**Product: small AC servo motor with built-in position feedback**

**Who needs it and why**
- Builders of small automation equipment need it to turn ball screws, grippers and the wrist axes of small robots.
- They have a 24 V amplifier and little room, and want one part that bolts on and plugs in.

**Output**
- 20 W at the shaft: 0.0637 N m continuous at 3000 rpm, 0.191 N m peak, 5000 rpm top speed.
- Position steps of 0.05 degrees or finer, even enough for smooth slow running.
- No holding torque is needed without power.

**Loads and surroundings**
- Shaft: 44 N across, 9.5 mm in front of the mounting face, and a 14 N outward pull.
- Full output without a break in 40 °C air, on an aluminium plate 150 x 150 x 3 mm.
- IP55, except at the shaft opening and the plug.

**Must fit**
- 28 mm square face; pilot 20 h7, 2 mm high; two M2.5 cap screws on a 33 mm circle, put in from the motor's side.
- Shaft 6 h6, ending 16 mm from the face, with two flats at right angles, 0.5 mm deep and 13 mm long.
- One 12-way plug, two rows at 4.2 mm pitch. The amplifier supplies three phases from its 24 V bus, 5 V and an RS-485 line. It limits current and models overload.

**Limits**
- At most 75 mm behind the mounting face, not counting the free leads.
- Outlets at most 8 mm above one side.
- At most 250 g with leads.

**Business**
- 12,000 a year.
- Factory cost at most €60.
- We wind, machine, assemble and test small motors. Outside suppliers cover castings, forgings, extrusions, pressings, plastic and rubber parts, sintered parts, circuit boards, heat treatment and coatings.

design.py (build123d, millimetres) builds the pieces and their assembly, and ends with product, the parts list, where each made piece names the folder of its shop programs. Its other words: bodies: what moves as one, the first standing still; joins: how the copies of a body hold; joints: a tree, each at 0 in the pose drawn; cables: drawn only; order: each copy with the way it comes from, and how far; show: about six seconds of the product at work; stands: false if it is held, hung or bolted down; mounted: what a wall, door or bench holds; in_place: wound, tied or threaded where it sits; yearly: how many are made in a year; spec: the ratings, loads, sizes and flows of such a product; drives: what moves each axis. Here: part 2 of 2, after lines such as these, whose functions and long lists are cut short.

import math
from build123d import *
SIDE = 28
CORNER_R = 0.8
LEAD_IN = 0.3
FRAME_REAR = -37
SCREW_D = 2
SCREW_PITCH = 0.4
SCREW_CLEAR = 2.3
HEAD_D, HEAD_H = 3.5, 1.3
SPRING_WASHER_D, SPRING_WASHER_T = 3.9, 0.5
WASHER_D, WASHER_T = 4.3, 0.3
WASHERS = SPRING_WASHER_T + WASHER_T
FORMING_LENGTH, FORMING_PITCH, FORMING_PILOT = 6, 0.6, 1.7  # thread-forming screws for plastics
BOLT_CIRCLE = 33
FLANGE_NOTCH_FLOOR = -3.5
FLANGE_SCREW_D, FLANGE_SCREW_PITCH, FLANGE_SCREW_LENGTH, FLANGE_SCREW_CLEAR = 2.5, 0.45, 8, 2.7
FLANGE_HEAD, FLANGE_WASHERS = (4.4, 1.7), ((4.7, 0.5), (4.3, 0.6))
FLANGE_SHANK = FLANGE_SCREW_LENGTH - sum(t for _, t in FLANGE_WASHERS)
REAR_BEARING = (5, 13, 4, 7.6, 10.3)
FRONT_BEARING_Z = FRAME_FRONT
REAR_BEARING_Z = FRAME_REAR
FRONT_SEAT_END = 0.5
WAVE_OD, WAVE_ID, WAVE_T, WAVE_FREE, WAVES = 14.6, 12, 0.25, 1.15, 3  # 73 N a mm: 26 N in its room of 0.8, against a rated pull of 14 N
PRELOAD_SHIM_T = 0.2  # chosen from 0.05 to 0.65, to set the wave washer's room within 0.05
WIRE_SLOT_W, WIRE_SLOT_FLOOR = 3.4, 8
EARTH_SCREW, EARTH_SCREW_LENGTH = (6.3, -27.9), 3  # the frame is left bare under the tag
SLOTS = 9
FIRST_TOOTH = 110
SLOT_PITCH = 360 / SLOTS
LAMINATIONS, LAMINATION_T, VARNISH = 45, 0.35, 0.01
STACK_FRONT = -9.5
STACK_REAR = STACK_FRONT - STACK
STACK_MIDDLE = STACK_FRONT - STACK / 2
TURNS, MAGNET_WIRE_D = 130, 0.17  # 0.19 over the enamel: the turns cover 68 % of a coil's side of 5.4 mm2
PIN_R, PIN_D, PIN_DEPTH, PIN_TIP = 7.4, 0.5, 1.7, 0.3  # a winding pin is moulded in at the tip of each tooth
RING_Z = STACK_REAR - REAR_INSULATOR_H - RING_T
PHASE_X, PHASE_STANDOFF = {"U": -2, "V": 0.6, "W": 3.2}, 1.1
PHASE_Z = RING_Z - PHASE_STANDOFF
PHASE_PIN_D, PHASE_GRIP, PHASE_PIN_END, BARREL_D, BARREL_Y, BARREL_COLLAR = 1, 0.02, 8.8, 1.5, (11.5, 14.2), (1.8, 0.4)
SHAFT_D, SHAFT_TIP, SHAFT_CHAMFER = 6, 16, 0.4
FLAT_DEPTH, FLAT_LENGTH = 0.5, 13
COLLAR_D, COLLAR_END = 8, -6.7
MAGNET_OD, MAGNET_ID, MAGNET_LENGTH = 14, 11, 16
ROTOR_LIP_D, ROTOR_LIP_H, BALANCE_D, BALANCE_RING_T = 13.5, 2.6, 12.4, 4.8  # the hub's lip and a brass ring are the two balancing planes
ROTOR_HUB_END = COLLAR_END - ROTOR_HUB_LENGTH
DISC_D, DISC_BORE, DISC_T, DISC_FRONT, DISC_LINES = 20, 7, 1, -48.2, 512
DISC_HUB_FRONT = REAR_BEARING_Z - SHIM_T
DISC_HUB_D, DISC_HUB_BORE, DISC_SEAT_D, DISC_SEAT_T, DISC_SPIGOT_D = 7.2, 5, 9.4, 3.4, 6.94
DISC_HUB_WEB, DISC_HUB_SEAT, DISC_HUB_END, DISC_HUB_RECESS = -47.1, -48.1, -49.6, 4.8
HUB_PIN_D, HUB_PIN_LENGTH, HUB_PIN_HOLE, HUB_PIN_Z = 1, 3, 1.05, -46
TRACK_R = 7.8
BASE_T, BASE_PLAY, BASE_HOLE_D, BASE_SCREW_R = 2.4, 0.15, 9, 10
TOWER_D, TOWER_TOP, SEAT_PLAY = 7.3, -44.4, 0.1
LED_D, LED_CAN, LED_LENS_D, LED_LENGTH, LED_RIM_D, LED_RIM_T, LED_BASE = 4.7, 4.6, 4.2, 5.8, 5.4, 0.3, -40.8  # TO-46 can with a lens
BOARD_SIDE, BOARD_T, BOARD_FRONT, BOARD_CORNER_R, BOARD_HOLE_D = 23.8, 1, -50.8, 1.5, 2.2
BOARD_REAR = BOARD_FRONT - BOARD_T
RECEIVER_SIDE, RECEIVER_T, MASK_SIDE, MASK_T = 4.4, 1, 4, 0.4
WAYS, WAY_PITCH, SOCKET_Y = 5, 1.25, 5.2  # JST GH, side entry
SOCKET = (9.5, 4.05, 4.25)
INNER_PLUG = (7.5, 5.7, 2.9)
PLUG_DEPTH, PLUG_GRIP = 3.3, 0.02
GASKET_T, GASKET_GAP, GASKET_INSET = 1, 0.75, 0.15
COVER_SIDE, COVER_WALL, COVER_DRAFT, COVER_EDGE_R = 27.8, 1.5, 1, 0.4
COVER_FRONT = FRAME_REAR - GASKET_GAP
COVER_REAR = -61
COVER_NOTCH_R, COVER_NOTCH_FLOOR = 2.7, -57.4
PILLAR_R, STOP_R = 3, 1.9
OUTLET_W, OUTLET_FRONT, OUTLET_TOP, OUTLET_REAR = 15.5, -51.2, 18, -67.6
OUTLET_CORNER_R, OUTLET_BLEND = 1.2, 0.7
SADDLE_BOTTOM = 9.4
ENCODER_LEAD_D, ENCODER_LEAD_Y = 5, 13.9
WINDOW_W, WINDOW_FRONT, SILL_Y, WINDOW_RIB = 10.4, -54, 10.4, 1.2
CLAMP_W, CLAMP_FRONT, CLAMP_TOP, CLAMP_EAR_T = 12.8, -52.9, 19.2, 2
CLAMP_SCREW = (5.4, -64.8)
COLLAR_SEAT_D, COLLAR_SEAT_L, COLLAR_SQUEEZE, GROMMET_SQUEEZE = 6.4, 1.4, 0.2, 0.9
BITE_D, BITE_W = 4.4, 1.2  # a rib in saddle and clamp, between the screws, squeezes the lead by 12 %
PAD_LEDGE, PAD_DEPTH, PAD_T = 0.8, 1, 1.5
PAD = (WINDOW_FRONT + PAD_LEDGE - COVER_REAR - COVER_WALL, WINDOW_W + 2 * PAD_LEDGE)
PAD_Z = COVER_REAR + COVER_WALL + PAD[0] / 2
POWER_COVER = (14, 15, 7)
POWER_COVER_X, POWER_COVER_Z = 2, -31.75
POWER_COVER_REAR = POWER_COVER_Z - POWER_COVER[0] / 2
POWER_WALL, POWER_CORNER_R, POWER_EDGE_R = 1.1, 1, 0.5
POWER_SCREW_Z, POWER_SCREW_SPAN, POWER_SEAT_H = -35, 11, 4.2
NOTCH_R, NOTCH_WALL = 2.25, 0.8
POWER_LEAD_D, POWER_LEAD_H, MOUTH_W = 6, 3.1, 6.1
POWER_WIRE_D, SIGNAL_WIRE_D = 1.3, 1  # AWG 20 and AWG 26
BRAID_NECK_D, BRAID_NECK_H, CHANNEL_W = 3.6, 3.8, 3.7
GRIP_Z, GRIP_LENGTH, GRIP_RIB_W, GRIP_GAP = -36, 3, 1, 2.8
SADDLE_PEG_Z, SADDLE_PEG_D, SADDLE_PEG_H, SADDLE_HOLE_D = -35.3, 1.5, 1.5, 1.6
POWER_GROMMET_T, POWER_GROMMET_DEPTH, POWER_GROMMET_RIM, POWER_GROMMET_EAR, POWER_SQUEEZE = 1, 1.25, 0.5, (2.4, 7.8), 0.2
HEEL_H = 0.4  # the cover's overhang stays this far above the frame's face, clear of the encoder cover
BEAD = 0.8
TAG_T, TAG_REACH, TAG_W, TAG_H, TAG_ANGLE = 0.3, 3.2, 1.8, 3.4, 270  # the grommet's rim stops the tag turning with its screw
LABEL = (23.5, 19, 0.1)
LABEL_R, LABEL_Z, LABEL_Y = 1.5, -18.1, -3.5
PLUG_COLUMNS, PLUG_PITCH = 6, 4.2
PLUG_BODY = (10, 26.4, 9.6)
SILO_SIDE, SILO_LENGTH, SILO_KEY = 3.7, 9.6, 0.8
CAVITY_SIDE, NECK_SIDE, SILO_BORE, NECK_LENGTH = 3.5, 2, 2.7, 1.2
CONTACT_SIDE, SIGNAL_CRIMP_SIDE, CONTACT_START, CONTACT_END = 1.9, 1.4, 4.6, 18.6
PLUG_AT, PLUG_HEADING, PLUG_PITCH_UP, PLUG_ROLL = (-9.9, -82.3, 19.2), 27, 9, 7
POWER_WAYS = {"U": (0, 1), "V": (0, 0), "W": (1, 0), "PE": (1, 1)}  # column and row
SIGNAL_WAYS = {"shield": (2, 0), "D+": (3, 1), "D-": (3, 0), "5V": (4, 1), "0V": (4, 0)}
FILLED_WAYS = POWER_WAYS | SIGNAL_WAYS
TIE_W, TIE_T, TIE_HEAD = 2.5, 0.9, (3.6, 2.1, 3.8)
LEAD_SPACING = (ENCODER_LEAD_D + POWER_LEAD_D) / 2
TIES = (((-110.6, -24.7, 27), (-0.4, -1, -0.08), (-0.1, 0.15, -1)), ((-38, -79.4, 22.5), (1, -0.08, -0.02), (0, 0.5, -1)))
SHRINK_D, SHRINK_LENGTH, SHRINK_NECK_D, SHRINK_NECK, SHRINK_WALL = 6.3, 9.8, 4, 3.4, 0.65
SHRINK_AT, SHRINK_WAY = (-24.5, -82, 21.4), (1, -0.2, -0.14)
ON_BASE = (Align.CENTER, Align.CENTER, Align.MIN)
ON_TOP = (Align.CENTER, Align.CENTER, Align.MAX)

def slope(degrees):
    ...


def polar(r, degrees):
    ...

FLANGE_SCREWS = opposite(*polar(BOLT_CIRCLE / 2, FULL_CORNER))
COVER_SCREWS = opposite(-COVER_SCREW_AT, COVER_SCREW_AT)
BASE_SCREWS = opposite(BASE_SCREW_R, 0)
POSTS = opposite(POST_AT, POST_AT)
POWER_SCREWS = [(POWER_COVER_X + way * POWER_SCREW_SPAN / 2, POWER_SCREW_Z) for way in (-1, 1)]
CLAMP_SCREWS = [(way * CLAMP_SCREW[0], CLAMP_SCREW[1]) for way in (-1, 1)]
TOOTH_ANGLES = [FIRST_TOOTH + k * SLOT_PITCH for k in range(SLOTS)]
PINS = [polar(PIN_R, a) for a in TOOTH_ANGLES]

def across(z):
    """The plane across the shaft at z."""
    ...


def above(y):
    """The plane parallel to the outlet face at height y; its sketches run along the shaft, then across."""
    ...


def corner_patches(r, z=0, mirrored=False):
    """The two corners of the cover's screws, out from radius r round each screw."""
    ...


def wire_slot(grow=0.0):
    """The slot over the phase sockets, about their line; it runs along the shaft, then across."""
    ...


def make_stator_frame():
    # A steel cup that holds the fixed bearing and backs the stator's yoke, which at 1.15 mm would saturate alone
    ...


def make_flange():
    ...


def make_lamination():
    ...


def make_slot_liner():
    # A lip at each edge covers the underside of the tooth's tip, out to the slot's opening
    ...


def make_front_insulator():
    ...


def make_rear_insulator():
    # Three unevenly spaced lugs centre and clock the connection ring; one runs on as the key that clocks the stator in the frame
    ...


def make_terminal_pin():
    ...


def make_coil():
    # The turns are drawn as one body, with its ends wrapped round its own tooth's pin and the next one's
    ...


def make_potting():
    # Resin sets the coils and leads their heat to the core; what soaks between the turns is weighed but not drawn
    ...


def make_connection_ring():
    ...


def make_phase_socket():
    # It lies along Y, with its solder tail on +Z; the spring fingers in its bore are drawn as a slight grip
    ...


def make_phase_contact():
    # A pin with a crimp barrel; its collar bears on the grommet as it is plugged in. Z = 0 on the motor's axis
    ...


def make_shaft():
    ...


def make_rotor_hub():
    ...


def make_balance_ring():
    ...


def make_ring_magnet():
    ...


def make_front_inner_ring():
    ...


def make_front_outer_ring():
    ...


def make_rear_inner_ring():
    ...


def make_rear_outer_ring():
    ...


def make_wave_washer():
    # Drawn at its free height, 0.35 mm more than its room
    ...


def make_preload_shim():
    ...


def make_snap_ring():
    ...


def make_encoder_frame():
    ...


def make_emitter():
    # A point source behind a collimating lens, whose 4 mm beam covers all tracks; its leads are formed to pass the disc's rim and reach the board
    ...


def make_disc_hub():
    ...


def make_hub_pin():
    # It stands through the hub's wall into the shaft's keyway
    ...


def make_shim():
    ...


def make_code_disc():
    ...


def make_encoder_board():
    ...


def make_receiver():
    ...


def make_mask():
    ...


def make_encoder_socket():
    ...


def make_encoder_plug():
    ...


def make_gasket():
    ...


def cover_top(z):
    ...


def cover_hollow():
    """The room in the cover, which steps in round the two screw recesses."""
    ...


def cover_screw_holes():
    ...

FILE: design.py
def outlet_window():
    """The way from the cover's room up to the lead, with the grommet's pocket behind two ribs, and the ledge of the lid's pad."""
    wall, rise = COVER_REAR + COVER_WALL, OUTLET_TOP - SILL_Y
    with BuildPart() as window:
        with BuildSketch(above(SILL_Y)):
            with Locations((COVER_REAR, 0)):
                Rectangle(WINDOW_FRONT - COVER_REAR, WINDOW_W, align=(Align.MIN, Align.CENTER))
            with Locations(*[(wall + 0.1, way * WINDOW_W / 2) for way in (-1, 1)]):
                Rectangle(WINDOW_RIB, 2 * WINDOW_RIB, align=(Align.MIN, Align.CENTER), mode=Mode.SUBTRACT)
        extrude(amount=rise + 1, taper=-COVER_DRAFT / 2 - 0.1)
        with BuildSketch(above(OUTLET_TOP - PAD_DEPTH)):
            with Locations((PAD_Z, 0)):
                Rectangle(*PAD)
        extrude(amount=PAD_DEPTH + 1)
    return window.part


def saddle_hollows():
    """The lead's bed with its rib, and the pilot holes of the clamp's screws."""
    with BuildPart() as hollows:
        with Locations((0, ENCODER_LEAD_Y, COVER_REAR + 0.5)):
            Cylinder(ENCODER_LEAD_D / 2, COVER_REAR - OUTLET_REAR + 0.5, align=ON_TOP)
            Cylinder(COLLAR_SEAT_D / 2, COLLAR_SEAT_L + 0.5, align=ON_TOP)
        with BuildSketch(across(CLAMP_SCREW[1])):
            with Locations((0, ENCODER_LEAD_Y)):
                Circle(COLLAR_SEAT_D / 2)
                Circle(BITE_D / 2, mode=Mode.SUBTRACT)
        extrude(amount=BITE_W / 2, both=True, mode=Mode.SUBTRACT)
        with Locations(*[above(ENCODER_LEAD_Y).location * Pos(z, x) for x, z in CLAMP_SCREWS]):
            Cone(FORMING_PILOT / 2 - 0.03, FORMING_PILOT / 2 + 0.03, ENCODER_LEAD_Y - SADDLE_BOTTOM, align=ON_TOP)
    return hollows.part


def make_encoder_cover():
    foot = cover_top(COVER_REAR) - COVER_WALL / 2
    with BuildPart() as plinth:
        with BuildSketch(above(foot)) as plan:
            with Locations((COVER_REAR - 1, 0)):
                Rectangle(OUTLET_FRONT - COVER_REAR + 1, OUTLET_W, align=(Align.MIN, Align.CENTER))
            fillet(plan.vertices().group_by(Axis.X)[-1], OUTLET_CORNER_R)
        extrude(amount=OUTLET_TOP - foot, taper=COVER_DRAFT)
        fillet(plinth.edges().group_by(Axis.Y)[-1].filter_by(lambda e: e.center().Z > COVER_REAR), COVER_EDGE_R)
    with BuildPart() as cover:
        with BuildSketch(across(COVER_FRONT)):
            RectangleRounded(COVER_SIDE, COVER_SIDE, CORNER_R + COVER_EDGE_R / 2)
        extrude(amount=COVER_FRONT - COVER_REAR + 2, dir=(0, 0, -1), taper=COVER_DRAFT)
        add(plinth.part)
        fillet(cover.edges(Select.NEW).filter_by(lambda e: abs(e.center().Y - cover_top(e.center().Z)) < 0.01 and e.center().Z > COVER_REAR), OUTLET_BLEND)
        split(bisect_by=across(COVER_REAR), keep=Keep.TOP)
        for patch in corner_patches(COVER_NOTCH_R, COVER_NOTCH_FLOOR).faces():
            extrude(patch, amount=COVER_NOTCH_FLOOR - COVER_REAR + 1, dir=(0, 0, -1), taper=-COVER_DRAFT, mode=Mode.SUBTRACT)
        # The saddle behind the rear face, on which the clamp grips the lead
        for z, inset in ((COVER_REAR, 0.05), (OUTLET_REAR, 0.2)):
            with BuildSketch(across(z)):
                with Locations((0, ENCODER_LEAD_Y)):
                    Rectangle(OUTLET_W - 2 * inset, ENCODER_LEAD_Y - SADDLE_BOTTOM - inset, align=(Align.CENTER, Align.MAX))
        loft(ruled=True)
        # Two stops set the gasket's squeeze
        with Locations(*[(x, y, COVER_FRONT) for x, y in COVER_SCREWS]):
            Cylinder(STOP_R + 0.15, GASKET_GAP, align=ON_BASE)
        for hollow in (cover_hollow(), cover_screw_holes(), outlet_window(), saddle_hollows()):
            add(hollow, mode=Mode.SUBTRACT)
    return cover.part


def make_encoder_grommet():
    # Drawn free; the clamp's lid squeezes it by a tenth at its sides, and by a quarter at the lead
    height = OUTLET_TOP + GROMMET_SQUEEZE - SILL_Y
    with BuildPart() as grommet:
        with BuildSketch():
            with Locations((0, SILL_Y - ENCODER_LEAD_Y)):
                RectangleRounded(WINDOW_W, height, LEAD_IN, align=(Align.CENTER, Align.MIN))
            Circle(ENCODER_LEAD_D / 2, mode=Mode.SUBTRACT)
        extrude(amount=COVER_WALL)
        # The collar that saddle and clamp squeeze onto the jacket
        Cylinder(COLLAR_SEAT_D / 2 + COLLAR_SQUEEZE, COLLAR_SEAT_L, align=ON_TOP)
        Cylinder(ENCODER_LEAD_D / 2, COLLAR_SEAT_L, align=ON_TOP, mode=Mode.SUBTRACT)
    return grommet.part


def make_lid_pad():
    # Closed-cell foam that seals the window under the clamp's lid; drawn free, and squeezed by a third
    with BuildPart() as pad:
        with BuildSketch():
            Rectangle(*PAD)
        extrude(amount=PAD_T)
    return pad.part


def make_lead_clamp():
    # Built lying as it is fitted: X along the shaft from the cover's rear face, Z up from the lead's axis
    rear, front, top = OUTLET_REAR - COVER_REAR, CLAMP_FRONT - COVER_REAR, CLAMP_TOP - ENCODER_LEAD_Y
    screws = [(z - COVER_REAR, x) for x, z in CLAMP_SCREWS]
    with BuildPart() as hood:
        with BuildSketch() as plan:
            with Locations((rear, 0)):
                Rectangle(front - rear, CLAMP_W, align=(Align.MIN, Align.CENTER))
            fillet(plan.vertices().group_by(Axis.X)[-1], CORNER_R)
        extrude(amount=top, taper=COVER_DRAFT)
        fillet(hood.edges().group_by(Axis.Z)[-1], COVER_EDGE_R)
    with BuildPart() as clamp:
        with BuildSketch():
            with Locations((rear, 0)):
                Rectangle(1 - rear, OUTLET_W - 0.3, align=(Align.MIN, Align.CENTER))
        extrude(amount=CLAMP_EAR_T, taper=COVER_DRAFT)
        add(hood.part)
        add(under_lid(), mode=Mode.SUBTRACT)
        for x, y in screws:
            with BuildSketch(across(CLAMP_EAR_T)):
                with Locations((x - NOTCH_R, y + math.copysign(NOTCH_R, y))):
                    RectangleRounded(4 * NOTCH_R, 4 * NOTCH_R, NOTCH_R)
            extrude(amount=top, taper=-COVER_DRAFT, mode=Mode.SUBTRACT)
        add(clamp_hollows(), mode=Mode.SUBTRACT)
    return clamp.part


def under_lid(reach=30):
    """What lies under the clamp's lid, in front of its drafted block."""
    lid = OUTLET_TOP - ENCODER_LEAD_Y
    with BuildPart() as room:
        with BuildSketch(Plane.XZ):
            Polygon((-0.15, 0), (reach, 0), (reach, lid), (-0.05, lid), align=None)
        extrude(amount=reach, both=True)
    return room.part


def clamp_hollows():
    with BuildPart() as hollows:
        with BuildSketch(Plane.YZ):
            Circle(ENCODER_LEAD_D / 2)
        extrude(amount=OUTLET_REAR - COVER_REAR)
        with BuildSketch(Plane.YZ):
            Circle(COLLAR_SEAT_D / 2)
        extrude(amount=-COLLAR_SEAT_L)
        with BuildSketch(Plane.YZ.offset(CLAMP_SCREW[1] - COVER_REAR)):
            Circle(COLLAR_SEAT_D / 2)
            Circle(BITE_D / 2, mode=Mode.SUBTRACT)
        extrude(amount=BITE_W / 2, both=True, mode=Mode.SUBTRACT)
        with Locations(*[(z - COVER_REAR, x) for x, z in CLAMP_SCREWS]):
            Cylinder(SCREW_CLEAR / 2, CLAMP_EAR_T, align=ON_BASE)
    return hollows.part


POWER_SEATS = [(z - POWER_COVER_Z, x - POWER_COVER_X) for x, z in POWER_SCREWS]
GRIP_RIBS = [(way * (GRIP_LENGTH - GRIP_RIB_W) / 2, 0) for way in (-1, 1)]
GRIP_RIB_H = (BRAID_NECK_D - GRIP_GAP) / 2


def open_notch(x, y, r, z):
    """A round-ended notch about a screw, open toward the nearer side."""
    with BuildSketch(across(z)) as notch:
        with Locations((x, y + math.copysign(r, y))):
            SlotCenterToCenter(2 * r, 2 * r, rotation=90)
    return notch.sketch


def grommet_rim():
    """The power grommet's rim, with the ear that keys it and lies under the cover's far boss."""
    width, reach = POWER_GROMMET_EAR
    with BuildSketch() as rim:
        add(wire_slot(POWER_GROMMET_RIM))
        with Locations((-WIRE_SLOT_W / 2, 0)):
            RectangleRounded(width, reach, POWER_GROMMET_RIM, align=(Align.MIN, Align.MIN))
    return rim.sketch


def power_cover_hollow():
    """The room for wires and earth screw, the recess that presses the grommet, the channel with its two ribs, the mouth, the heel and the screw holes."""
    length, width, height = POWER_COVER
    grip, roof = GRIP_Z - POWER_COVER_Z, BRAID_NECK_H + BRAID_NECK_D / 2
    room_rear = grip + GRIP_LENGTH / 2
    with BuildPart() as hollow:
        with BuildSketch():
            with Locations((room_rear, 0)):
                RectangleRounded(length / 2 - POWER_WALL - room_rear, width - 2 * POWER_WALL, 0.5, align=(Align.MIN, Align.CENTER))
            for x, y in POWER_SEATS:
                add(open_notch(x, y, NOTCH_R + NOTCH_WALL, 0), mode=Mode.SUBTRACT)
        extrude(amount=height - POWER_WALL, taper=COVER_DRAFT)
        with BuildSketch():
            with Locations((PHASE_Z - POWER_COVER_Z, -POWER_COVER_X)):
                add(grommet_rim())
            offset(amount=SEAT_PLAY)
        extrude(amount=POWER_GROMMET_T - POWER_SQUEEZE)
        with BuildSketch(Plane.YZ.offset(-length / 2)):
            Trapezoid(CHANNEL_W + 2 * BRAID_NECK_H * slope(COVER_DRAFT), roof, 90 - COVER_DRAFT, align=(Align.CENTER, Align.MIN))
        extrude(amount=room_rear + length / 2 + 1)
        with Locations((grip, 0, roof)), Locations(*GRIP_RIBS):
            Box(GRIP_RIB_W, CHANNEL_W + LEAD_IN, GRIP_RIB_H, align=ON_TOP, mode=Mode.SUBTRACT)
        with BuildSketch(Plane.YZ.offset(-length / 2)):
            with Locations((0, POWER_LEAD_H)):
                Circle(MOUTH_W / 2)
            Polygon((-MOUTH_W / 2 - 0.1, 0), (MOUTH_W / 2 + 0.1, 0), (MOUTH_W / 2, POWER_LEAD_H), (-MOUTH_W / 2, POWER_LEAD_H), align=None)
        extrude(amount=grip - GRIP_LENGTH / 2 + length / 2)
        with Locations((FRAME_REAR - POWER_COVER_Z - LEAD_IN, 0)):
            Box(2 * POWER_WALL, width + 1, HEEL_H, align=(Align.MAX, Align.CENTER, Align.MIN))
        with Locations(*POWER_SEATS):
            Cone(SCREW_CLEAR / 2 + 0.03, SCREW_CLEAR / 2 - 0.03, POWER_SEAT_H, align=ON_BASE)
    return hollow.part


def make_power_cover():
    # Built lying as it is fitted, about the middle of its foot
    length, width, height = POWER_COVER
    with BuildPart() as cover:
        with BuildSketch():
            RectangleRounded(length, width, POWER_CORNER_R)
        extrude(amount=height, taper=COVER_DRAFT)
        fillet(cover.edges().group_by(Axis.Z)[-1], POWER_EDGE_R)
        for x, y in POWER_SEATS:
            extrude(open_notch(x, y, NOTCH_R, POWER_SEAT_H), amount=height, taper=-COVER_DRAFT / 2, mode=Mode.SUBTRACT)
        add(power_cover_hollow(), mode=Mode.SUBTRACT)
    return cover.part


def make_power_saddle():
    # The lower jaw of the power lead's clamp; its peg passes a pull on the lead to the frame
    bed = BRAID_NECK_H - BRAID_NECK_D / 2
    with BuildPart() as saddle:
        Box(GRIP_LENGTH, BRAID_NECK_D, bed, align=ON_BASE)
        with Locations((0, 0, bed)), Locations(*GRIP_RIBS):
            Box(GRIP_RIB_W, BRAID_NECK_D, GRIP_RIB_H, align=ON_BASE)
        fillet(saddle.edges().group_by(Axis.Z)[-1], GRIP_RIB_H / 2)
        with Locations((SADDLE_PEG_Z - GRIP_Z, 0)):
            Cylinder(SADDLE_PEG_D / 2, SADDLE_PEG_H, align=ON_TOP)
        chamfer(saddle.edges().group_by(Axis.Z)[0], LEAD_IN)
    return saddle.part


def make_power_grommet():
    # The body of the power lead's plug: it holds the three contacts, lines the frame's slot and seals it round each wire.
    # Drawn free; slot and cover squeeze it by a fifth
    with BuildPart() as grommet:
        extrude(wire_slot(POWER_SQUEEZE), amount=-POWER_GROMMET_DEPTH)
        chamfer(grommet.edges().group_by(Axis.Z)[0], LEAD_IN)
        extrude(grommet_rim(), amount=POWER_GROMMET_T)
        with Locations(*[(0, x, BARREL_Y[1] - SIDE / 2) for x in PHASE_X.values()]):
            Cylinder(POWER_WIRE_D / 2, POWER_GROMMET_T, align=ON_BASE, mode=Mode.SUBTRACT)
            Cylinder(BARREL_D / 2 - 0.05, 2 * POWER_GROMMET_DEPTH, align=ON_TOP, mode=Mode.SUBTRACT)
    return grommet.part


def make_sealant_bead():
    # The power cover is bedded in sealant; only the bead that is squeezed out on the frame is drawn
    length, width, _ = POWER_COVER
    with BuildPart() as bead:
        for z, out in ((0, BEAD), (BEAD / 2, BEAD * 0.6), (BEAD, BEAD / 4)):
            with BuildSketch(across(z)):
                RectangleRounded(length + 2 * out, width + 2 * out, POWER_CORNER_R + out)
        loft()
        with BuildSketch():
            RectangleRounded(length, width, POWER_CORNER_R)
            with Locations((FRAME_REAR - POWER_COVER_Z, 0)):
                Rectangle(length, 2 * width, align=(Align.MAX, Align.CENTER))
        extrude(amount=BEAD, mode=Mode.SUBTRACT)
    return bead.part


def make_earth_tag():
    with BuildPart() as tag:
        with BuildSketch():
            Circle(SPRING_WASHER_D / 2)
            Rectangle(TAG_REACH, TAG_W, align=(Align.MIN, Align.CENTER))
            Circle(SCREW_CLEAR / 2 - 0.05, mode=Mode.SUBTRACT)
        extrude(amount=TAG_T)
        with Locations((TAG_REACH, 0)):
            Box(TAG_T, TAG_W, TAG_H, align=(Align.MAX, Align.CENTER, Align.MIN))
    return tag.part


def make_label():
    with BuildPart() as label:
        with BuildSketch():
            RectangleRounded(*LABEL[:2], LABEL_R)
        extrude(amount=LABEL[2])
    return label.part


# ---------------------------------------------------------------- screws


def pan_screw(shank, washers, thread=SCREW_D, head=(HEAD_D, HEAD_H)):
    """A cross-recessed pan head on its washers, given as (diameter, thickness); z = 0 bears on the work."""
    tip, z = 0.25, 0
    with BuildPart() as screw:
        Cylinder(thread / 2, shank, align=ON_TOP)
        chamfer(screw.edges().sort_by(Axis.Z)[0], tip)
        for d, thickness in (*washers, head):
            with Locations((0, 0, z)):
                Cylinder(d / 2, thickness, align=ON_BASE)
            z += thickness
        fillet(screw.edges().sort_by(Axis.Z)[-1], head[1] / 2)
        with BuildSketch(Plane.XZ, Plane.YZ):
            Polygon((-0.55 * thread, z), (-0.2 * thread, z - thread / 2), (0.2 * thread, z - thread / 2), (0.55 * thread, z), align=None)
        extrude(amount=0.22, both=True, mode=Mode.SUBTRACT)
    return screw.part


def sems_screw(length):
    return pan_screw(length - WASHERS, ((WASHER_D, WASHER_T), (SPRING_WASHER_D, SPRING_WASHER_T)))


def make_earth_screw():
    return pan_screw(EARTH_SCREW_LENGTH - SPRING_WASHER_T, ((SPRING_WASHER_D, SPRING_WASHER_T),))


def make_short_screw():
    return sems_screw(6)


def make_flange_screw():
    return pan_screw(FLANGE_SHANK, FLANGE_WASHERS, FLANGE_SCREW_D, FLANGE_HEAD)


def make_outlet_screw():
    return sems_screw(8)


def make_cover_screw():
    return sems_screw(25)


def make_forming_screw():
    return pan_screw(FORMING_LENGTH, ((WASHER_D, SPRING_WASHER_T),))


# ---------------------------------------------------------------- harness


def way_at(column, row):
    """A way of the plug, across and up from the middle of its rear face."""
    return ((PLUG_COLUMNS - 1) / 2 - column) * PLUG_PITCH, (row - 0.5) * PLUG_PITCH


def make_plug_housing():
    length, width, height = PLUG_BODY
    ways = [(column, row) for column in range(PLUG_COLUMNS) for row in (0, 1)]
    half, ribs, rib_pitch, group_pitch, latch_w, latch_h = SILO_SIDE / 2, 5, 1.05, 6.8, 3.4, 3.2
    with BuildPart() as plug:
        Box(length, width, height, align=(Align.MIN, Align.CENTER, Align.CENTER))
        fillet(plug.edges().filter_by(Axis.X), 0.4)
        with BuildSketch(Plane.YZ.offset(length)):
            for column, row in ways:
                with Locations(way_at(column, row)):
                    if (column in (1, 2, 5)) == bool(row):
                        Polygon((-half, -half), (half, -half), (half, half - SILO_KEY), (half - SILO_KEY, half), (SILO_KEY - half, half), (-half, half - SILO_KEY), align=None)
                    else:
                        Rectangle(SILO_SIDE, SILO_SIDE)
        extrude(amount=SILO_LENGTH)
        for start, end, side in ((0, length - NECK_LENGTH, CAVITY_SIDE), (length - NECK_LENGTH, length, NECK_SIDE), (length, length + SILO_LENGTH, SILO_BORE)):
            with BuildSketch(Plane.YZ.offset(start)):
                with Locations(*[way_at(*way) for way in ways]):
                    RectangleRounded(side, side, 0.6 if side == SILO_BORE else 0.05)
            extrude(amount=end - start, mode=Mode.SUBTRACT)
        # Three groups of grip ribs
        with Locations(*[(length / 2 + 0.5, group * group_pitch, height / 2) for group in (-1, 0, 1)]):
            with GridLocations(0, rib_pitch, 1, ribs):
                Box(length - 1, rib_pitch / 2, 0.5)
        # A groove sets off each end
        with Locations(*[(length / 2, way * (width - PLUG_PITCH) / 2, height / 2) for way in (-1, 1)]):
            Box(length, rib_pitch / 2, 0.5, mode=Mode.SUBTRACT)
        # The latch lies underneath
        with BuildSketch(Plane.XZ.offset(-latch_w / 2)):
            with Locations((0, -height / 2)):
                Polygon((7, 0), (7, -1.6), (1, -2.2), (1, -latch_h), (15.5, -latch_h + 0.6), (16.5, -2), (14.6, -0.6), (14.2, -0.6), (14.2, -1.6), (8.4, -1.6), (8.4, 0), align=None)
        extrude(amount=latch_w)
    return plug.part


def crimp_contact(crimp_side):
    neck_end, half, lance = PLUG_BODY[0], CONTACT_SIDE / 2, 0.35
    stop = neck_end - NECK_LENGTH - 1
    with BuildPart() as contact:
        with BuildSketch():
            side = [(stop, half + 0.5), (stop + 1, half + 0.5), (stop + 1, half), (CONTACT_END, half)]
            Polygon(*[(x, -y) for x, y in side], *side[::-1], align=None)
        extrude(amount=half, both=True)
        with BuildSketch(Plane.YZ.offset(CONTACT_START)):
            Rectangle(crimp_side, crimp_side)
        extrude(amount=stop - CONTACT_START)
        with BuildSketch():
            Polygon((neck_end, -half - lance), (neck_end + 2.5, -half), (neck_end + 2.5, half), (neck_end, half + lance), align=None)
        extrude(amount=0.4, both=True)
        with BuildSketch(Plane.YZ.offset(CONTACT_END)):
            Rectangle(CONTACT_SIDE - 0.4, CONTACT_SIDE - 0.4)
        extrude(amount=neck_end - NECK_LENGTH - CONTACT_END, mode=Mode.SUBTRACT)
    return contact.part


def make_contact():
    return crimp_contact(CONTACT_SIDE)


def make_signal_contact():
    return crimp_contact(SIGNAL_CRIMP_SIDE)


def make_cable_tie():
    # The encoder lead runs along Z through the origin, the power lead beside it on X
    with BuildPart() as tie:
        with BuildSketch():
            for grow, mode in ((TIE_T, Mode.ADD), (0, Mode.SUBTRACT)):
                r0, r1 = ENCODER_LEAD_D / 2 + grow, POWER_LEAD_D / 2 + grow
                lean = math.degrees(math.asin((r1 - r0) / LEAD_SPACING))
                (x0, y0), (x1, y1) = polar(r0, 90 + lean), polar(r1, 90 + lean)
                with BuildLine():
                    ThreePointArc((x0, y0), (-r0, 0), (x0, -y0))
                    Line((x0, -y0), (LEAD_SPACING + x1, -y1))
                    ThreePointArc((LEAD_SPACING + x1, -y1), (LEAD_SPACING + r1, 0), (LEAD_SPACING + x1, y1))
                    Line((LEAD_SPACING + x1, y1), (x0, y0))
                make_face(mode=mode)
        extrude(amount=TIE_W / 2, both=True)
        with BuildPart() as head:
            with Locations((LEAD_SPACING - 1.5, POWER_LEAD_D / 2 + 0.1)):
                Box(*TIE_HEAD, align=(Align.CENTER, Align.MIN, Align.CENTER))
            fillet(head.edges(), 0.5)
    return tie.part


def make_shrink_tube():
    big, neck, taper = SHRINK_D / 2, SHRINK_NECK_D / 2, 1.6
    outside = [(big, 0), (big, SHRINK_LENGTH - taper / 2), (neck, SHRINK_LENGTH + taper / 2), (neck, SHRINK_LENGTH + SHRINK_NECK)]
    with BuildPart() as tube:
        with BuildSketch(Plane.XZ) as section:
            Polygon(*outside, *[(r - SHRINK_WALL, z) for r, z in outside[::-1]], align=None)
            fillet(section.vertices().filter_by_position(Axis.Y, 1, SHRINK_LENGTH + taper), 1)
        revolve()
    return tube.part


# ---------------------------------------------------------------- places

MOTOR = Plane(origin=(0, 0, SIDE / 2), x_dir=(0, 1, 0), z_dir=(1, 0, 0)).location
TURNED_OVER = Rot(0, 180, 0)
BOARD = MOTOR * Pos(0, 0, BOARD_FRONT) * TURNED_OVER
POWER_OUTLET = Pos(POWER_COVER_Z, POWER_COVER_X, SIDE)
PLUG = Pos(*PLUG_AT) * Rot(0, 0, PLUG_HEADING) * Rot(0, -PLUG_PITCH_UP, 0) * Rot(PLUG_ROLL, 0, 0)
SHRINK = Plane(origin=SHRINK_AT, z_dir=SHRINK_WAY).location


def on_axis(z, x=0, y=0):
    return MOTOR * Pos(x, y, z)


def on_top(x, z, y=SIDE / 2):
    return Pos(z, x, y + SIDE / 2)


def tie_place(at, along, toward):
    along = Vector(along).normalized()
    return Plane(origin=at, x_dir=Vector(toward) - along * along.dot(Vector(toward)), z_dir=along).location


TIE_PLACES = [tie_place(*tie) for tie in TIES]
EARTH_TAG = on_top(*EARTH_SCREW) * Rot(0, 0, TAG_ANGLE)

if __name__ == "__main__":
    lamination, liner, coil, pin, contact, tie = make_lamination(), make_slot_liner(), make_coil(), make_terminal_pin(), make_contact(), make_cable_tie()
    short_screw, outlet_screw, cover_screw, forming_screw = make_short_screw(), make_outlet_screw(), make_cover_screw(), make_forming_screw()
    flange_screw, phase_socket, phase_contact, signal_contact = make_flange_screw(), make_phase_socket(), make_phase_contact(), make_signal_contact()
    assembly = Compound(children=[
        MOTOR * make_stator_frame(),  # Stator frame-1
        MOTOR * make_flange(),  # Flange-1
        *[on_axis(STACK_REAR + k * (LAMINATION_T + VARNISH)) * lamination for k in range(LAMINATIONS)],  # Lamination
        *[on_axis(STACK_MIDDLE) * Rot(0, 0, a + SLOT_PITCH / 2) * liner for a in TOOTH_ANGLES],  # Slot liner
        on_axis(STACK_FRONT) * Rot(0, 0, FIRST_TOOTH) * make_front_insulator(),  # Front insulator-1
        on_axis(STACK_REAR) * Rot(0, 0, FIRST_TOOTH) * Rot(180, 0, 0) * make_rear_insulator(),  # Rear insulator-1
        *[on_axis(STACK_MIDDLE) * Rot(0, 0, a) * coil for a in TOOTH_ANGLES],  # Coil
        MOTOR * make_potting(),  # Potting-1
        on_axis(RING_Z) * make_connection_ring(),  # Connection ring-1
        *[on_axis(RING_Z - PIN_TIP, x, y) * pin for x, y in PINS],  # Terminal pin
        *[on_axis(PHASE_Z, x) * phase_socket for x in PHASE_X.values()],  # Phase socket
        *[on_top(x, PHASE_Z, 0) * phase_contact for x in PHASE_X.values()],  # Phase contact
        MOTOR * make_shaft(),  # Shaft-1
        on_axis(COLLAR_END) * TURNED_OVER * make_rotor_hub(),  # Rotor hub-1
        on_axis(COLLAR_END - ROTOR_LIP_H - MAGNET_LENGTH) * make_ring_magnet(),  # Ring magnet-1
        on_axis(ROTOR_HUB_END) * TURNED_OVER * make_balance_ring(),  # Balance ring-1
        on_axis(FRONT_BEARING_Z) * make_front_inner_ring(),  # Front inner ring-1
        on_axis(FRONT_BEARING_Z) * make_front_outer_ring(),  # Front outer ring-1
        on_axis(REAR_BEARING_Z) * make_rear_inner_ring(),  # Rear inner ring-1
        on_axis(REAR_BEARING_Z) * make_rear_outer_ring(),  # Rear outer ring-1
        on_axis(FRONT_SEAT_END - PRELOAD_SHIM_T) * make_preload_shim(),  # Preload shim-1

        on_axis(FRONT_SEAT_END - PRELOAD_SHIM_T - WAVE_FREE) * make_wave_washer(),  # Wave washer-1
        on_axis(REAR_BEARING_Z + REAR_BEARING[2]) * make_snap_ring(),  # Snap ring-1
        MOTOR * make_encoder_frame(),  # Encoder frame-1
        on_axis(LED_BASE, 0, -TRACK_R) * make_emitter(),  # Emitter-1
        on_axis(DISC_HUB_FRONT) * make_shim(),  # Shim-1
        MOTOR * make_disc_hub(),  # Disc hub-1
        on_top(0, HUB_PIN_Z, DISC_SEAT_D / 2 - HUB_PIN_LENGTH) * make_hub_pin(),  # Hub pin-1
        on_axis(DISC_FRONT - DISC_T) * make_code_disc(),  # Code disc-1
        BOARD * make_encoder_board(),  # Encoder board-1
        on_axis(BOARD_FRONT, 0, -TRACK_R) * make_receiver(),  # Receiver-1
        on_axis(BOARD_FRONT + RECEIVER_T, 0, -TRACK_R) * make_mask(),  # Mask-1
        BOARD * Pos(0, SOCKET_Y, BOARD_T) * make_encoder_socket(),  # Encoder socket-1
        BOARD * Pos(0, SOCKET_Y, BOARD_T) * make_encoder_plug(),  # Encoder plug-1
        on_axis(FRAME_REAR - GASKET_T) * make_gasket(),  # Gasket-1
        MOTOR * make_encoder_cover(),  # Encoder cover-1
        on_axis(COVER_REAR, 0, ENCODER_LEAD_Y) * make_encoder_grommet(),  # Encoder grommet-1
        on_top(0, PAD_Z, OUTLET_TOP - PAD_DEPTH) * make_lid_pad(),  # Lid pad-1
        on_top(0, COVER_REAR, ENCODER_LEAD_Y) * make_lead_clamp(),  # Lead clamp-1
        POWER_OUTLET * make_power_cover(),  # Power cover-1
        on_top(0, PHASE_Z) * make_power_grommet(),  # Power grommet-1
        on_top(POWER_COVER_X, GRIP_Z) * make_power_saddle(),  # Power saddle-1
        POWER_OUTLET * make_sealant_bead(),  # Sealant bead-1
        EARTH_TAG * make_earth_tag(),  # Earth tag-1
        Pos(LABEL_Z, -SIDE / 2, SIDE / 2 + LABEL_Y) * Rot(90, 0, 0) * make_label(),  # Label-1
        on_top(*EARTH_SCREW, SIDE / 2 + TAG_T) * make_earth_screw(),  # Earth screw-1
        *[on_axis(FLANGE_NOTCH_FLOOR, x, y) * flange_screw for x, y in FLANGE_SCREWS],  # Flange screw
        *[on_axis(FRAME_REAR - BASE_T, x, y) * TURNED_OVER * short_screw for x, y in BASE_SCREWS],  # Short screw
        on_axis(DISC_HUB_SEAT) * TURNED_OVER * short_screw,  # Short screw
        *[on_top(x, z, SIDE / 2 + POWER_SEAT_H) * outlet_screw for x, z in POWER_SCREWS],  # Outlet screw
        *[on_axis(COVER_NOTCH_FLOOR, x, y) * TURNED_OVER * cover_screw for x, y in COVER_SCREWS],  # Cover screw
        *[on_axis(BOARD_REAR, x, y) * TURNED_OVER * forming_screw for x, y in POSTS],  # Forming screw
        *[on_top(x, z, ENCODER_LEAD_Y + CLAMP_EAR_T) * forming_screw for x, z in CLAMP_SCREWS],  # Forming screw
        PLUG * make_plug_housing(),  # Plug housing-1
        *[PLUG * Pos(0, *way_at(*way)) * contact for way in POWER_WAYS.values()],  # Contact
        *[PLUG * Pos(0, *way_at(*way)) * signal_contact for way in SIGNAL_WAYS.values()],  # Signal contact
        *[place * tie for place in TIE_PLACES],  # Cable tie
        SHRINK * make_shrink_tube(),  # Shrink tube-1
    ])

# ---------------------------------------------------------------- leads and wires


def station(place, at, way):
    """A point of a cable and its direction, given in the coordinates of place."""
    origin = (place * Pos(*at)).position
    direction = ((place * Pos(Vector(at) + Vector(way))).position - origin).normalized()
    return ["frame", [round(v, 2) for v in origin], [round(v, 3) for v in direction]]


def run(*stops):
    """A lead's course through stations and plain points; at a point it heads from the one before to the one after."""
    points = [Vector(stop[1] if isinstance(stop, list) else stop) for stop in stops]
    return [stop if isinstance(stop, list) else station(Location(), stop, (points[k + 1] - points[k]).normalized() + (points[k] - points[k - 1]).normalized()) for k, stop in enumerate(stops)]


def through_tie(place, aside):
    return [station(place, (aside, 0, way * TIE_W / 2), (0, 0, 1)) for way in (-1, 1)]


def inside(lead, left, up):
    """The course of a wire that lies so far to the left of a lead's middle, and so far above it."""
    places = [Plane(origin=at, x_dir=Vector(0, 0, 1).cross(Vector(way)), z_dir=way).location for _, at, way in lead]
    return [station(place, (left, up, 0), FORWARD) for place in places]


REARWARD, FORWARD = (0, 0, -1), (0, 0, 1)
JACKET_START = COVER_REAR + COVER_WALL + 0.2
SLEEVE_END = (-0.4, way_at(0.8, 0)[0], 0)

ENCODER_LEAD = run(
    station(MOTOR, (0, ENCODER_LEAD_Y, JACKET_START), REARWARD), station(MOTOR, (0, ENCODER_LEAD_Y, OUTLET_REAR), REARWARD),
    (-81.5, -2.2, 27.9), (-97, -9.4, 27.7), *through_tie(TIE_PLACES[0], 0), (-114, -46.5, 25.6), (-106, -64.8, 24.4), (-88, -75.9, 23.2), (-62, -78.6, 22.7),
    *through_tie(TIE_PLACES[1], 0), station(SHRINK, (0, 0, 0), FORWARD), station(SHRINK, (0, 0, SHRINK_LENGTH - 1.5), FORWARD))
BRAID_NECK = [station(MOTOR, (POWER_COVER_X, SIDE / 2 + BRAID_NECK_H, z), REARWARD) for z in (GRIP_Z + GRIP_LENGTH / 2 + LEAD_IN, POWER_COVER_REAR)]
POWER_LEAD = run(
    station(MOTOR, (POWER_COVER_X, SIDE / 2 + POWER_LEAD_H, GRIP_Z - GRIP_LENGTH / 2 - 0.1), REARWARD), (-46, 2.3, 33.1),
    (-55, 3.8, 36.7), (-70, 4, 36.3), (-86, 2.7, 33), (-103, -6, 26.5), *through_tie(TIE_PLACES[0], LEAD_SPACING),
    (-109.6, -47, 19.7), (-97, -64.5, 18.5), (-78, -71.6, 17.7), (-57, -74, 17.3), *through_tie(TIE_PLACES[1], LEAD_SPACING), station(PLUG, SLEEVE_END, (1, -0.3, -0.05)))

# Each wire's place in its lead: to the left, and up. A power wire's colour comes first
POWER_WIRES = {"U": ("red", 1, 1), "V": ("white", 1, -1), "W": ("black", -1, -1), "PE": ("green", -1, 1)}
SIGNAL_WIRES = {name: polar(0.86, angle) for name, angle in zip(SIGNAL_WAYS, (0, 72, -72, 144, -144))}


def into_contact(name):
    return station(PLUG, (CONTACT_START, *way_at(*FILLED_WAYS[name])), (1, 0, 0))


def power_wire(name):
    """From its contact in the grommet, or in a slack bow from the earth tag, through clamp and braid to its contact in the plug."""
    _, left, up = POWER_WIRES[name]
    half = POWER_WIRE_D / 2
    if name in PHASE_X:
        start = [station(MOTOR, (PHASE_X[name], BARREL_Y[1], PHASE_Z), (0, 1, 0))]
    else:
        start = [station(EARTH_TAG, (TAG_REACH, 0, TAG_H - half), (1, -0.5, 0.4)), station(MOTOR, (1.2, SIDE / 2 + BRAID_NECK_H + 1, PHASE_Z + 0.4), (0.1, 0.2, -1))]
    aside, height = way_at(*FILLED_WAYS[name])
    spread = station(PLUG, (0, aside + 0.3 * (SLEEVE_END[1] - aside), 0.6 * height), (1, 0, 0.1 * up))
    return [*start, *inside([*BRAID_NECK, *POWER_LEAD[1:-1]], left * half, up * half), spread, into_contact(name)]


def signal_wire(name):
    """From its way in the encoder plug through the window, the jacket and the shrink tube to its contact."""
    left, up = SIGNAL_WIRES[name]
    k, (y, z) = list(SIGNAL_WIRES).index(name) - (WAYS - 1) / 2, way_at(*FILLED_WAYS[name])
    start = station(MOTOR, (k * WAY_PITCH, SOCKET_Y + INNER_PLUG[1] - PLUG_DEPTH, BOARD_REAR - SOCKET[2] / 2), (0, 1, 0))
    window = station(MOTOR, (k * SIGNAL_WIRE_D, SILL_Y + 1.6, WINDOW_FRONT - 1.6), (0, 1, -0.9))
    neck = station(SHRINK, (0, 0, SHRINK_LENGTH + SHRINK_NECK / 2), FORWARD)
    side = FILLED_WAYS[name][0] - 3
    mouth = station(PLUG, (0.2, y + side * 0.8, z * 0.7), (1, -0.25 - 0.8 * side, z * 0.15))
    return [start, window, *inside([*ENCODER_LEAD[:-1], neck], left * SIGNAL_WIRE_D, up * SIGNAL_WIRE_D), mouth, into_contact(name)]


# ---------------------------------------------------------------- product


def copies(name, count, first=1):
    return [f"{name}-{k}" for k in range(first, first + count)]


def made(folder, material, finish, **more):
    return {"folder": folder, "material": material, "finish": finish, **more}


def bought(name, material, finish, grams, **more):
    return {"bought": name, "material": material, "finish": finish, "grams": grams, **more}


def bought_screw(name, shank, pitch, grams, d=SCREW_D):
    return bought(name, "steel", "zinc steel", grams, threads=[{"male": True, "d": d, "pitch": pitch, "from": [0, 0, 0], "to": [0, 0, -shank]}])


def sems(length, grams):
    return bought_screw(f"pan head screw M2x{length} with captive spring and plain washer, JIS B 1188", length - WASHERS, SCREW_PITCH, grams)


def put(names, way, travel):
    return {"put": [names] if isinstance(names, str) else names, "from": way, "travel": travel}


FRONT, REAR, TOP = [1, 0, 0], [-1, 0, 0], [0, 0, 1]
BEHIND_PLUG = list(-Plane(PLUG).x_dir)
STACK_COPIES, LINERS, COILS = copies("Lamination", LAMINATIONS), copies("Slot liner", SLOTS), copies("Coil", SLOTS)
CONTACTS, TERMINALS = copies("Contact", len(POWER_WAYS)) + copies("Signal contact", len(SIGNAL_WAYS)), copies("Terminal pin", SLOTS)
PHASE_SOCKETS, PHASE_CONTACTS = copies("Phase socket", len(PHASE_X)), copies("Phase contact", len(PHASE_X))
AXIS_POINT = [0, 0, SIDE / 2]

product = {
    "name": "AC servo motor, 20 W, 28 mm flange",
    "yearly": 12000,
    "pieces": {
        "Stator frame": made("stator_frame", "cast steel", "#1d2026 paint"),
        "Flange": made("flange", "aluminium A380", "aluminium"),
        "Lamination": made("lamination", "electrical steel M270-35A", "steel"),
        "Slot liner": made("slot_liner", "PET", "#efe9d8 plastic"),
        "Front insulator": made("front_insulator", "PBT-GF30 V0", "#e6dfc8 plastic"),
        "Rear insulator": made("rear_insulator", "PBT-GF30 V0", "#e6dfc8 plastic"),
        "Connection ring": made("connection_ring", "FR4", "green"),
        "Shaft": made("shaft", "stainless steel 420", "stainless steel"),
        "Rotor hub": made("rotor_hub", "free-cutting steel 11SMnPb30", "steel"),
        "Balance ring": made("balance_ring", "brass C360", "brass"),
        "Encoder frame": made("encoder_frame", "PPS-GF40", "#2a2622 plastic"),
        "Disc hub": made("disc_hub", "brass C360", "brass"),
        "Encoder board": made("encoder_board", "FR4", "green"),
        "Gasket": made("gasket", "rubber NBR", "black rubber"),
        "Encoder cover": made("encoder_cover", "PBT-GF30 V0", "#1b1e24 plastic"),
        "Encoder grommet": made("encoder_grommet", "rubber NBR", "black rubber"),
        "Lid pad": made("lid_pad", "foam", "black rubber"),
        "Lead clamp": made("lead_clamp", "PBT-GF30 V0", "#1b1e24 plastic"),
        "Power cover": made("power_cover", "PBT-GF30 V0", "#1b1e24 plastic"),
        "Power grommet": made("power_grommet", "rubber NBR", "black rubber"),
        "Power saddle": made("power_saddle", "PBT-GF30 V0", "#1b1e24 plastic"),
        "Label": made("label", "PET", "#e9e9e2 plastic"),  # printed with the hot-surface sign
        # Only the wire is bought: the maker winds each coil on its tooth
        "Coil": bought(f"enamelled copper winding wire {MAGNET_WIRE_D} mm, class F, solderable, 6.2 m for a coil of {TURNS} turns, 4.7 ohm", "copper", "copper", 1.3),
        "Potting": bought("filled epoxy casting resin, class F", "epoxy", "#4a3b2c plastic", 2.2),
        "Terminal pin": bought("coil former pin 0.5 mm", "phosphor bronze", "tin", 0.007),
        "Phase socket": bought("right-angle board receptacle for a 1 mm pin, 8 A", "brass", "gold", 0.04),
        "Phase contact": bought("crimp pin contact 1 mm for AWG 20, 8 A", "brass", "gold", 0.05),
        "Ring magnet": bought("sintered NdFeB ring magnet 14 x 11 x 16, N42SH, six skewed poles", "NdFeB", "nickel", 7),
        # Shielded, with radial clearance MC5, 0.013 to 0.020, so that play is left once they are pressed on the k5 journals
        "Front inner ring": {"bought": "BEARING 696 ZZ MC5", "material": "steel", "finish": "steel"},
        "Front outer ring": {"bought": "BEARING 696 ZZ MC5", "material": "steel", "finish": "steel"},
        "Rear inner ring": {"bought": "BEARING 695 ZZ MC5", "material": "steel", "finish": "steel"},
        "Rear outer ring": {"bought": "BEARING 695 ZZ MC5", "material": "steel", "finish": "steel"},
        "Wave washer": bought("wave spring washer 14.6 x 12 x 0.25 for bearing preload, 26 N at 0.8 mm", "spring steel", "blackened steel", 0.11, flexible=True),
        "Preload shim": bought("shim ring 12 x 14.6 x 0.2", "spring steel", "steel", 0.09),
        "Snap ring": bought("snap ring for a 13 mm bore, SB 13", "spring steel", "blackened steel", 0.3, flexible=True),
        "Shim": bought("shim ring 5 x 7 x 0.2", "stainless steel 304", "stainless steel", 0.03),
        "Hub pin": {"bought": f"ISO2338 {HUB_PIN_D}x{HUB_PIN_LENGTH}"},
        "Emitter": bought("infrared point-source LED for encoders, TO-46 with collimating lens, 3 degrees half angle, 850 nm, 20 mA, 125 C", "steel", "nickel", 0.35),
        "Code disc": bought(f"chrome-on-glass code disc 20 x 7 x 1, {DISC_LINES} lines, index and three commutation tracks", "glass", "clear", 0.7),
        "Mask": bought("chrome-on-glass encoder mask 4 x 4 x 0.4", "glass", "clear", 0.02),
        "Receiver": bought("optical encoder sensor chip, photodiode array with fourfold interpolation, 5 V 10 mA, 120 C", "epoxy", "black plastic", 0.05),
        "Encoder socket": bought("JST SM05B-GHS-TB socket, 5 ways, 1 A, 105 C", "PA6", "#e8e0c8 plastic", 0.25),
        "Encoder plug": bought("JST GHR-05V-S plug with crimp contacts for AWG 30 to 26, 5 ways, 1 A", "PBT", "white plastic", 0.15),
        "Sealant bead": bought("black polyurethane sealant", "rubber", "#15171b plastic", 0.03),
        "Earth tag": bought("solder tag M2, angled", "brass", "tin", 0.05),
        "Earth screw": bought_screw(f"pan head screw M2x{EARTH_SCREW_LENGTH} with captive spring washer, JIS B 1188", EARTH_SCREW_LENGTH - SPRING_WASHER_T, SCREW_PITCH, 0.18),
        "Short screw": sems(6, 0.29),
        "Flange screw": bought_screw(f"pan head screw M2.5x{FLANGE_SCREW_LENGTH} with captive spring and plain washer, JIS B 1188", FLANGE_SHANK, FLANGE_SCREW_PITCH, 0.58, FLANGE_SCREW_D),
        "Outlet screw": sems(8, 0.34),
        "Cover screw": sems(25, 0.72),
        "Forming screw": bought_screw("thread-forming washer head screw for plastics 2x6", FORMING_LENGTH, -FORMING_PITCH, 0.26),
        "Plug housing": bought("Molex Mini-Fit Jr. 5557-12R plug housing, 12 ways", "PA6", "#f1efe9 plastic", 2.6),
        "Contact": bought("Molex 5556 crimp socket contact 39-00-0038 for AWG 24 to 18, 9 A", "brass", "tin", 0.14),
        "Signal contact": bought("Molex 5556 crimp socket contact 39-00-0046 for AWG 28 to 22, insulation 0.9 to 1.8 mm", "brass", "tin", 0.12),
        "Cable tie": bought("cable tie 2.5 x 100, trimmed", "PA6", "black plastic", 0.15),
        "Shrink tube": bought("heat-shrink tube 6 mm, 3:1", "rubber", "#17181b plastic", 0.15),
    },
    "bodies": {
        "frame": ["Stator frame-1"],
        "rotor": ["Shaft-1", "Rotor hub-1", "Ring magnet-1", "Balance ring-1", "Front inner ring-1", "Rear inner ring-1", "Shim-1", "Disc hub-1", "Hub pin-1", "Code disc-1", "Short screw-3"],
    },
    "joins": [
        *[[a, b, "glue"] for a, b in zip(STACK_COPIES, STACK_COPIES[1:])],
        *[[copy, "Stator frame-1", "glue"] for copy in STACK_COPIES],
        ["Front insulator-1", STACK_COPIES[-1], "glue"],
        ["Rear insulator-1", STACK_COPIES[0], "glue"],
        *[[liner, coil, "glue"] for liner, coil in zip(LINERS, COILS)],
        *[[copy, "Potting-1", "glue"] for copy in (*COILS, "Front insulator-1", "Rear insulator-1")],
        *[["Rear insulator-1", pin, "overmould"] for pin in TERMINALS],
        *[[coil, TERMINALS[(k + end) % SLOTS], "solder"] for k, coil in enumerate(COILS) for end in range(2)],
        *[[copy, "Connection ring-1", "solder"] for copy in TERMINALS + PHASE_SOCKETS],
        *[[contact, "Power grommet-1", "press"] for contact in PHASE_CONTACTS],
        *[[contact, socket, "press"] for contact, socket in zip(PHASE_CONTACTS, PHASE_SOCKETS)],  # the socket's spring grip
        ["Connection ring-1", "Rear insulator-1", "glue"],
        ["Rear outer ring-1", "Stator frame-1", "glue"],  # retaining compound; the snap ring backs it up
        ["Snap ring-1", "Stator frame-1", "snap"],
        ["Rotor hub-1", "Shaft-1", "press"],  # on the knurl
        ["Ring magnet-1", "Rotor hub-1", "glue"],
        ["Balance ring-1", "Shaft-1", "glue"],  # retaining compound
        # Both journals are ground to k5, 0.001 to 0.006 over, and drawn at their nominal size
        ["Front inner ring-1", "Shaft-1", "press"],
        ["Rear inner ring-1", "Shaft-1", "press"],
        ["Hub pin-1", "Disc hub-1", "glue"],  # retaining compound
        ["Code disc-1", "Disc hub-1", "glue"],  # under a microscope: the tracks true to the hub's bore within 0.005, the index over the pin
        ["Short screw-3", "Shaft-1", "glue"],  # thread lock
        ["Emitter-1", "Encoder frame-1", "glue"],
        *[[copy, "Encoder board-1", "solder"] for copy in ("Emitter-1", "Receiver-1", "Encoder socket-1")],
        ["Mask-1", "Receiver-1", "glue"],  # under a microscope, within 0.02 of its place between the dowel holes
        ["Encoder plug-1", "Encoder socket-1", "press"],  # the contacts' grip; the pair's latch isn't drawn
        *[["Sealant bead-1", copy, "glue"] for copy in ("Stator frame-1", "Power cover-1")],
        ["Label-1", "Stator frame-1", "glue"],
        ["Flange-1", "Stator frame-1", "glue"],  # anaerobic sealant round the spigot's root; the screws hold the flange
        ["Earth screw-1", "Stator frame-1", "glue"],  # anaerobic sealant in the thread, which runs through into the frame
        *[[copy, "Plug housing-1", "snap"] for copy in CONTACTS],
    ],
    "joints": [{"name": "shaft", "type": "hinge", "on": "frame", "moves": "rotor", "at": AXIS_POINT, "axis": FRONT}],
    # Rated in air of 40 C on an aluminium plate of 150 x 150 x 3: 11 W of copper loss and 1 W in iron and bearings bring the frame to 78 C
    # and the winding to 95 C; the encoder's parts bear 105 C or more. The amplifier's overload model limits the time at peak current.
    "drives": [{"joint": "shaft", "by": ["Coil-1", "Ring magnet-1"], "rated": 0.0637, "peak": 0.191, "speed": 30000, "brake": False}],
    # The amplifier is a unit of its own, fed with 24 V DC; it holds the stop input and cuts the phases. All circuits end at the 12-way plug.
    # Motor rail: three-phase PWM from the amplifier's 24 V bus, 2.3 A rated, 6.8 A peak. U, V and W, 0.5 mm2, run in the braided lead
    #   from 9 A contacts to 8 A pins that plug into the connection ring. PE runs beside them to the earth tag on the frame.
    # Encoder rail: 5 V from the amplifier, 60 mA. 5V, 0V, the RS-485 pair and the shield, AWG 26, run in the smooth lead
    #   to the encoder plug; the board feeds the emitter and reads the receiver. There is no brake.
    # Each wire is crimped in its contacts. The first three cables are the braid, free and drawn down in its clamp, and the jacket
    "cables": [
        {"d": POWER_LEAD_D, "finish": "#0d0d0e rubber", "through": POWER_LEAD},
        {"d": BRAID_NECK_D, "finish": "#0d0d0e rubber", "through": BRAID_NECK},
        {"d": ENCODER_LEAD_D, "finish": "#131419 plastic", "through": ENCODER_LEAD},
        *[{"d": POWER_WIRE_D, "finish": f"{colour} plastic", "through": power_wire(name)} for name, (colour, *_) in POWER_WIRES.items()],
        *[{"d": SIGNAL_WIRE_D, "finish": "black plastic", "through": signal_wire(name)} for name in SIGNAL_WIRES],
    ],
    # Phasing: the rotor is magnetised in a fixture that locates on the shaft's keyway, the hub's pin takes the disc to the same keyway,
    # and stator and encoder frame share one key hole. What is left, 2 degrees at most, is measured against the back-EMF at the final test
    # and stored in the encoder's controller.
    # The power lead comes with its grommet, contacts and tag on it, and is plugged in after the stator is fixed.
    # The encoder lead is threaded through grommet and cover before it is plugged in. Wires have no steps here
    "order": [
        {"group": "ring", "steps": [{"put": ["Connection ring-1"]}, put(PHASE_SOCKETS, REAR, 5)]},
        {"group": "pin cap", "steps": [{"put": TERMINALS}, put("Rear insulator-1", FRONT, 6)]},  # moulded over the pins
        {"group": "stator", "steps": [
            {"put": STACK_COPIES[:1]}, *[put(copy, FRONT, 5) for copy in STACK_COPIES[1:]],
            put(LINERS, FRONT, 20), put("Front insulator-1", FRONT, 6), put("@pin cap", REAR, 6),
            *[{"put": [coil], "in_place": "wound"} for coil in COILS], put("@ring", REAR, 8), {"put": ["Potting-1"], "in_place": "poured"}]},
        {"group": "end shield", "steps": [{"put": ["Flange-1"]}, put("Preload shim-1", REAR, 10), put("Wave washer-1", REAR, 10)]},
        {"group": "power plug", "steps": [{"put": ["Power grommet-1"]}, put(PHASE_CONTACTS, [0, 0, -1], 5)]},
        {"group": "rotor", "steps": [
            {"put": ["Shaft-1"]}, put("Rotor hub-1", REAR, 40), put("Ring magnet-1", REAR, 40), put("Balance ring-1", REAR, 22),
            put(["Front inner ring-1", "Front outer ring-1"], FRONT, 25)]},
        {"group": "optics", "steps": [{"put": ["Encoder frame-1"]}, put("Emitter-1", FRONT, 20)]},
        {"group": "disc", "steps": [{"put": ["Disc hub-1"]}, put("Hub pin-1", TOP, 5), put("Code disc-1", REAR, 5)]},
        {"group": "board", "steps": [{"put": ["Encoder board-1"]}, put("Receiver-1", FRONT, 5), put("Encoder socket-1", REAR, 5), put("Mask-1", FRONT, 5)]},
        {"put": ["Stator frame-1"]},
        put(["Rear inner ring-1", "Rear outer ring-1"], FRONT, 35),
        put("Snap ring-1", FRONT, 32),
        put("@stator", FRONT, 30),
        put("@rotor", FRONT, 48),
        put("@end shield", FRONT, 26),
        put(copies("Flange screw", 2), FRONT, 10),
        put("@optics", REAR, 12),
        put(copies("Short screw", 2), REAR, 18),
        put("Shim-1", REAR, 14),
        put("@disc", REAR, 16),
        put("Short screw-3", REAR, 12),
        put("@board", REAR, 8),
        put(copies("Forming screw", 2), REAR, 10),
        put("Gasket-1", REAR, 20),
        put("Encoder plug-1", TOP, 12),
        put("Encoder cover-1", REAR, 20),
        put(copies("Cover screw", 2), REAR, 30),
        put("Encoder grommet-1", TOP, 10),
        put("Lid pad-1", TOP, 5),
        put("Lead clamp-1", TOP, 8),
        put(copies("Forming screw", 2, 3), TOP, 10),
        put("Power saddle-1", TOP, 5),
        put("@power plug", TOP, 8),
        put("Earth tag-1", TOP, 6),
        put("Earth screw-1", TOP, 8),
        put("Power cover-1", TOP, 10),
        put(copies("Outlet screw", 2), TOP, 12),
        {"put": ["Sealant bead-1"], "in_place": "poured"},
        put("Shrink tube-1", list(SHRINK_WAY), 15),
        put("Plug housing-1", TOP, 15),
        put(CONTACTS, BEHIND_PLUG, 20),
        {"put": copies("Cable tie", len(TIES)), "in_place": "tied"},
        put("Label-1", [0, -1, 0], 5),
    ],
    "show": [
        {"move": {"shaft": 90}, "seconds": 0.7}, {"move": {"shaft": 180}, "seconds": 0.7},
        {"move": {"shaft": 1080}, "seconds": 2.4, "steady": True}, {"move": {"shaft": 0}, "seconds": 2.2},
    ],
    "stands": False,
    "mounted": ["Flange-1"],
    "spec": {
        "grams": 220,  # with the two leads, which weigh about 15 g and are drawn only
        "volts": 24, "watts": 20,  # at the shaft; the stator loses about 12 W more, through frame and flange
        "mates": [["Flange-1", f"PCD {BOLT_CIRCLE}"]],
        "loads": [
            {"on": "Shaft-1", "newtons": 44, "way": [0, 0, -1], "at": [SHAFT_TIP - FLAT_LENGTH / 2, 0, SIDE / 2]},
            {"on": "Shaft-1", "newtons": 14, "way": FRONT, "at": [SHAFT_TIP, 0, SIDE / 2]},
            {"joint": "shaft", "newton_metres": 0.191},
        ],
    },
}
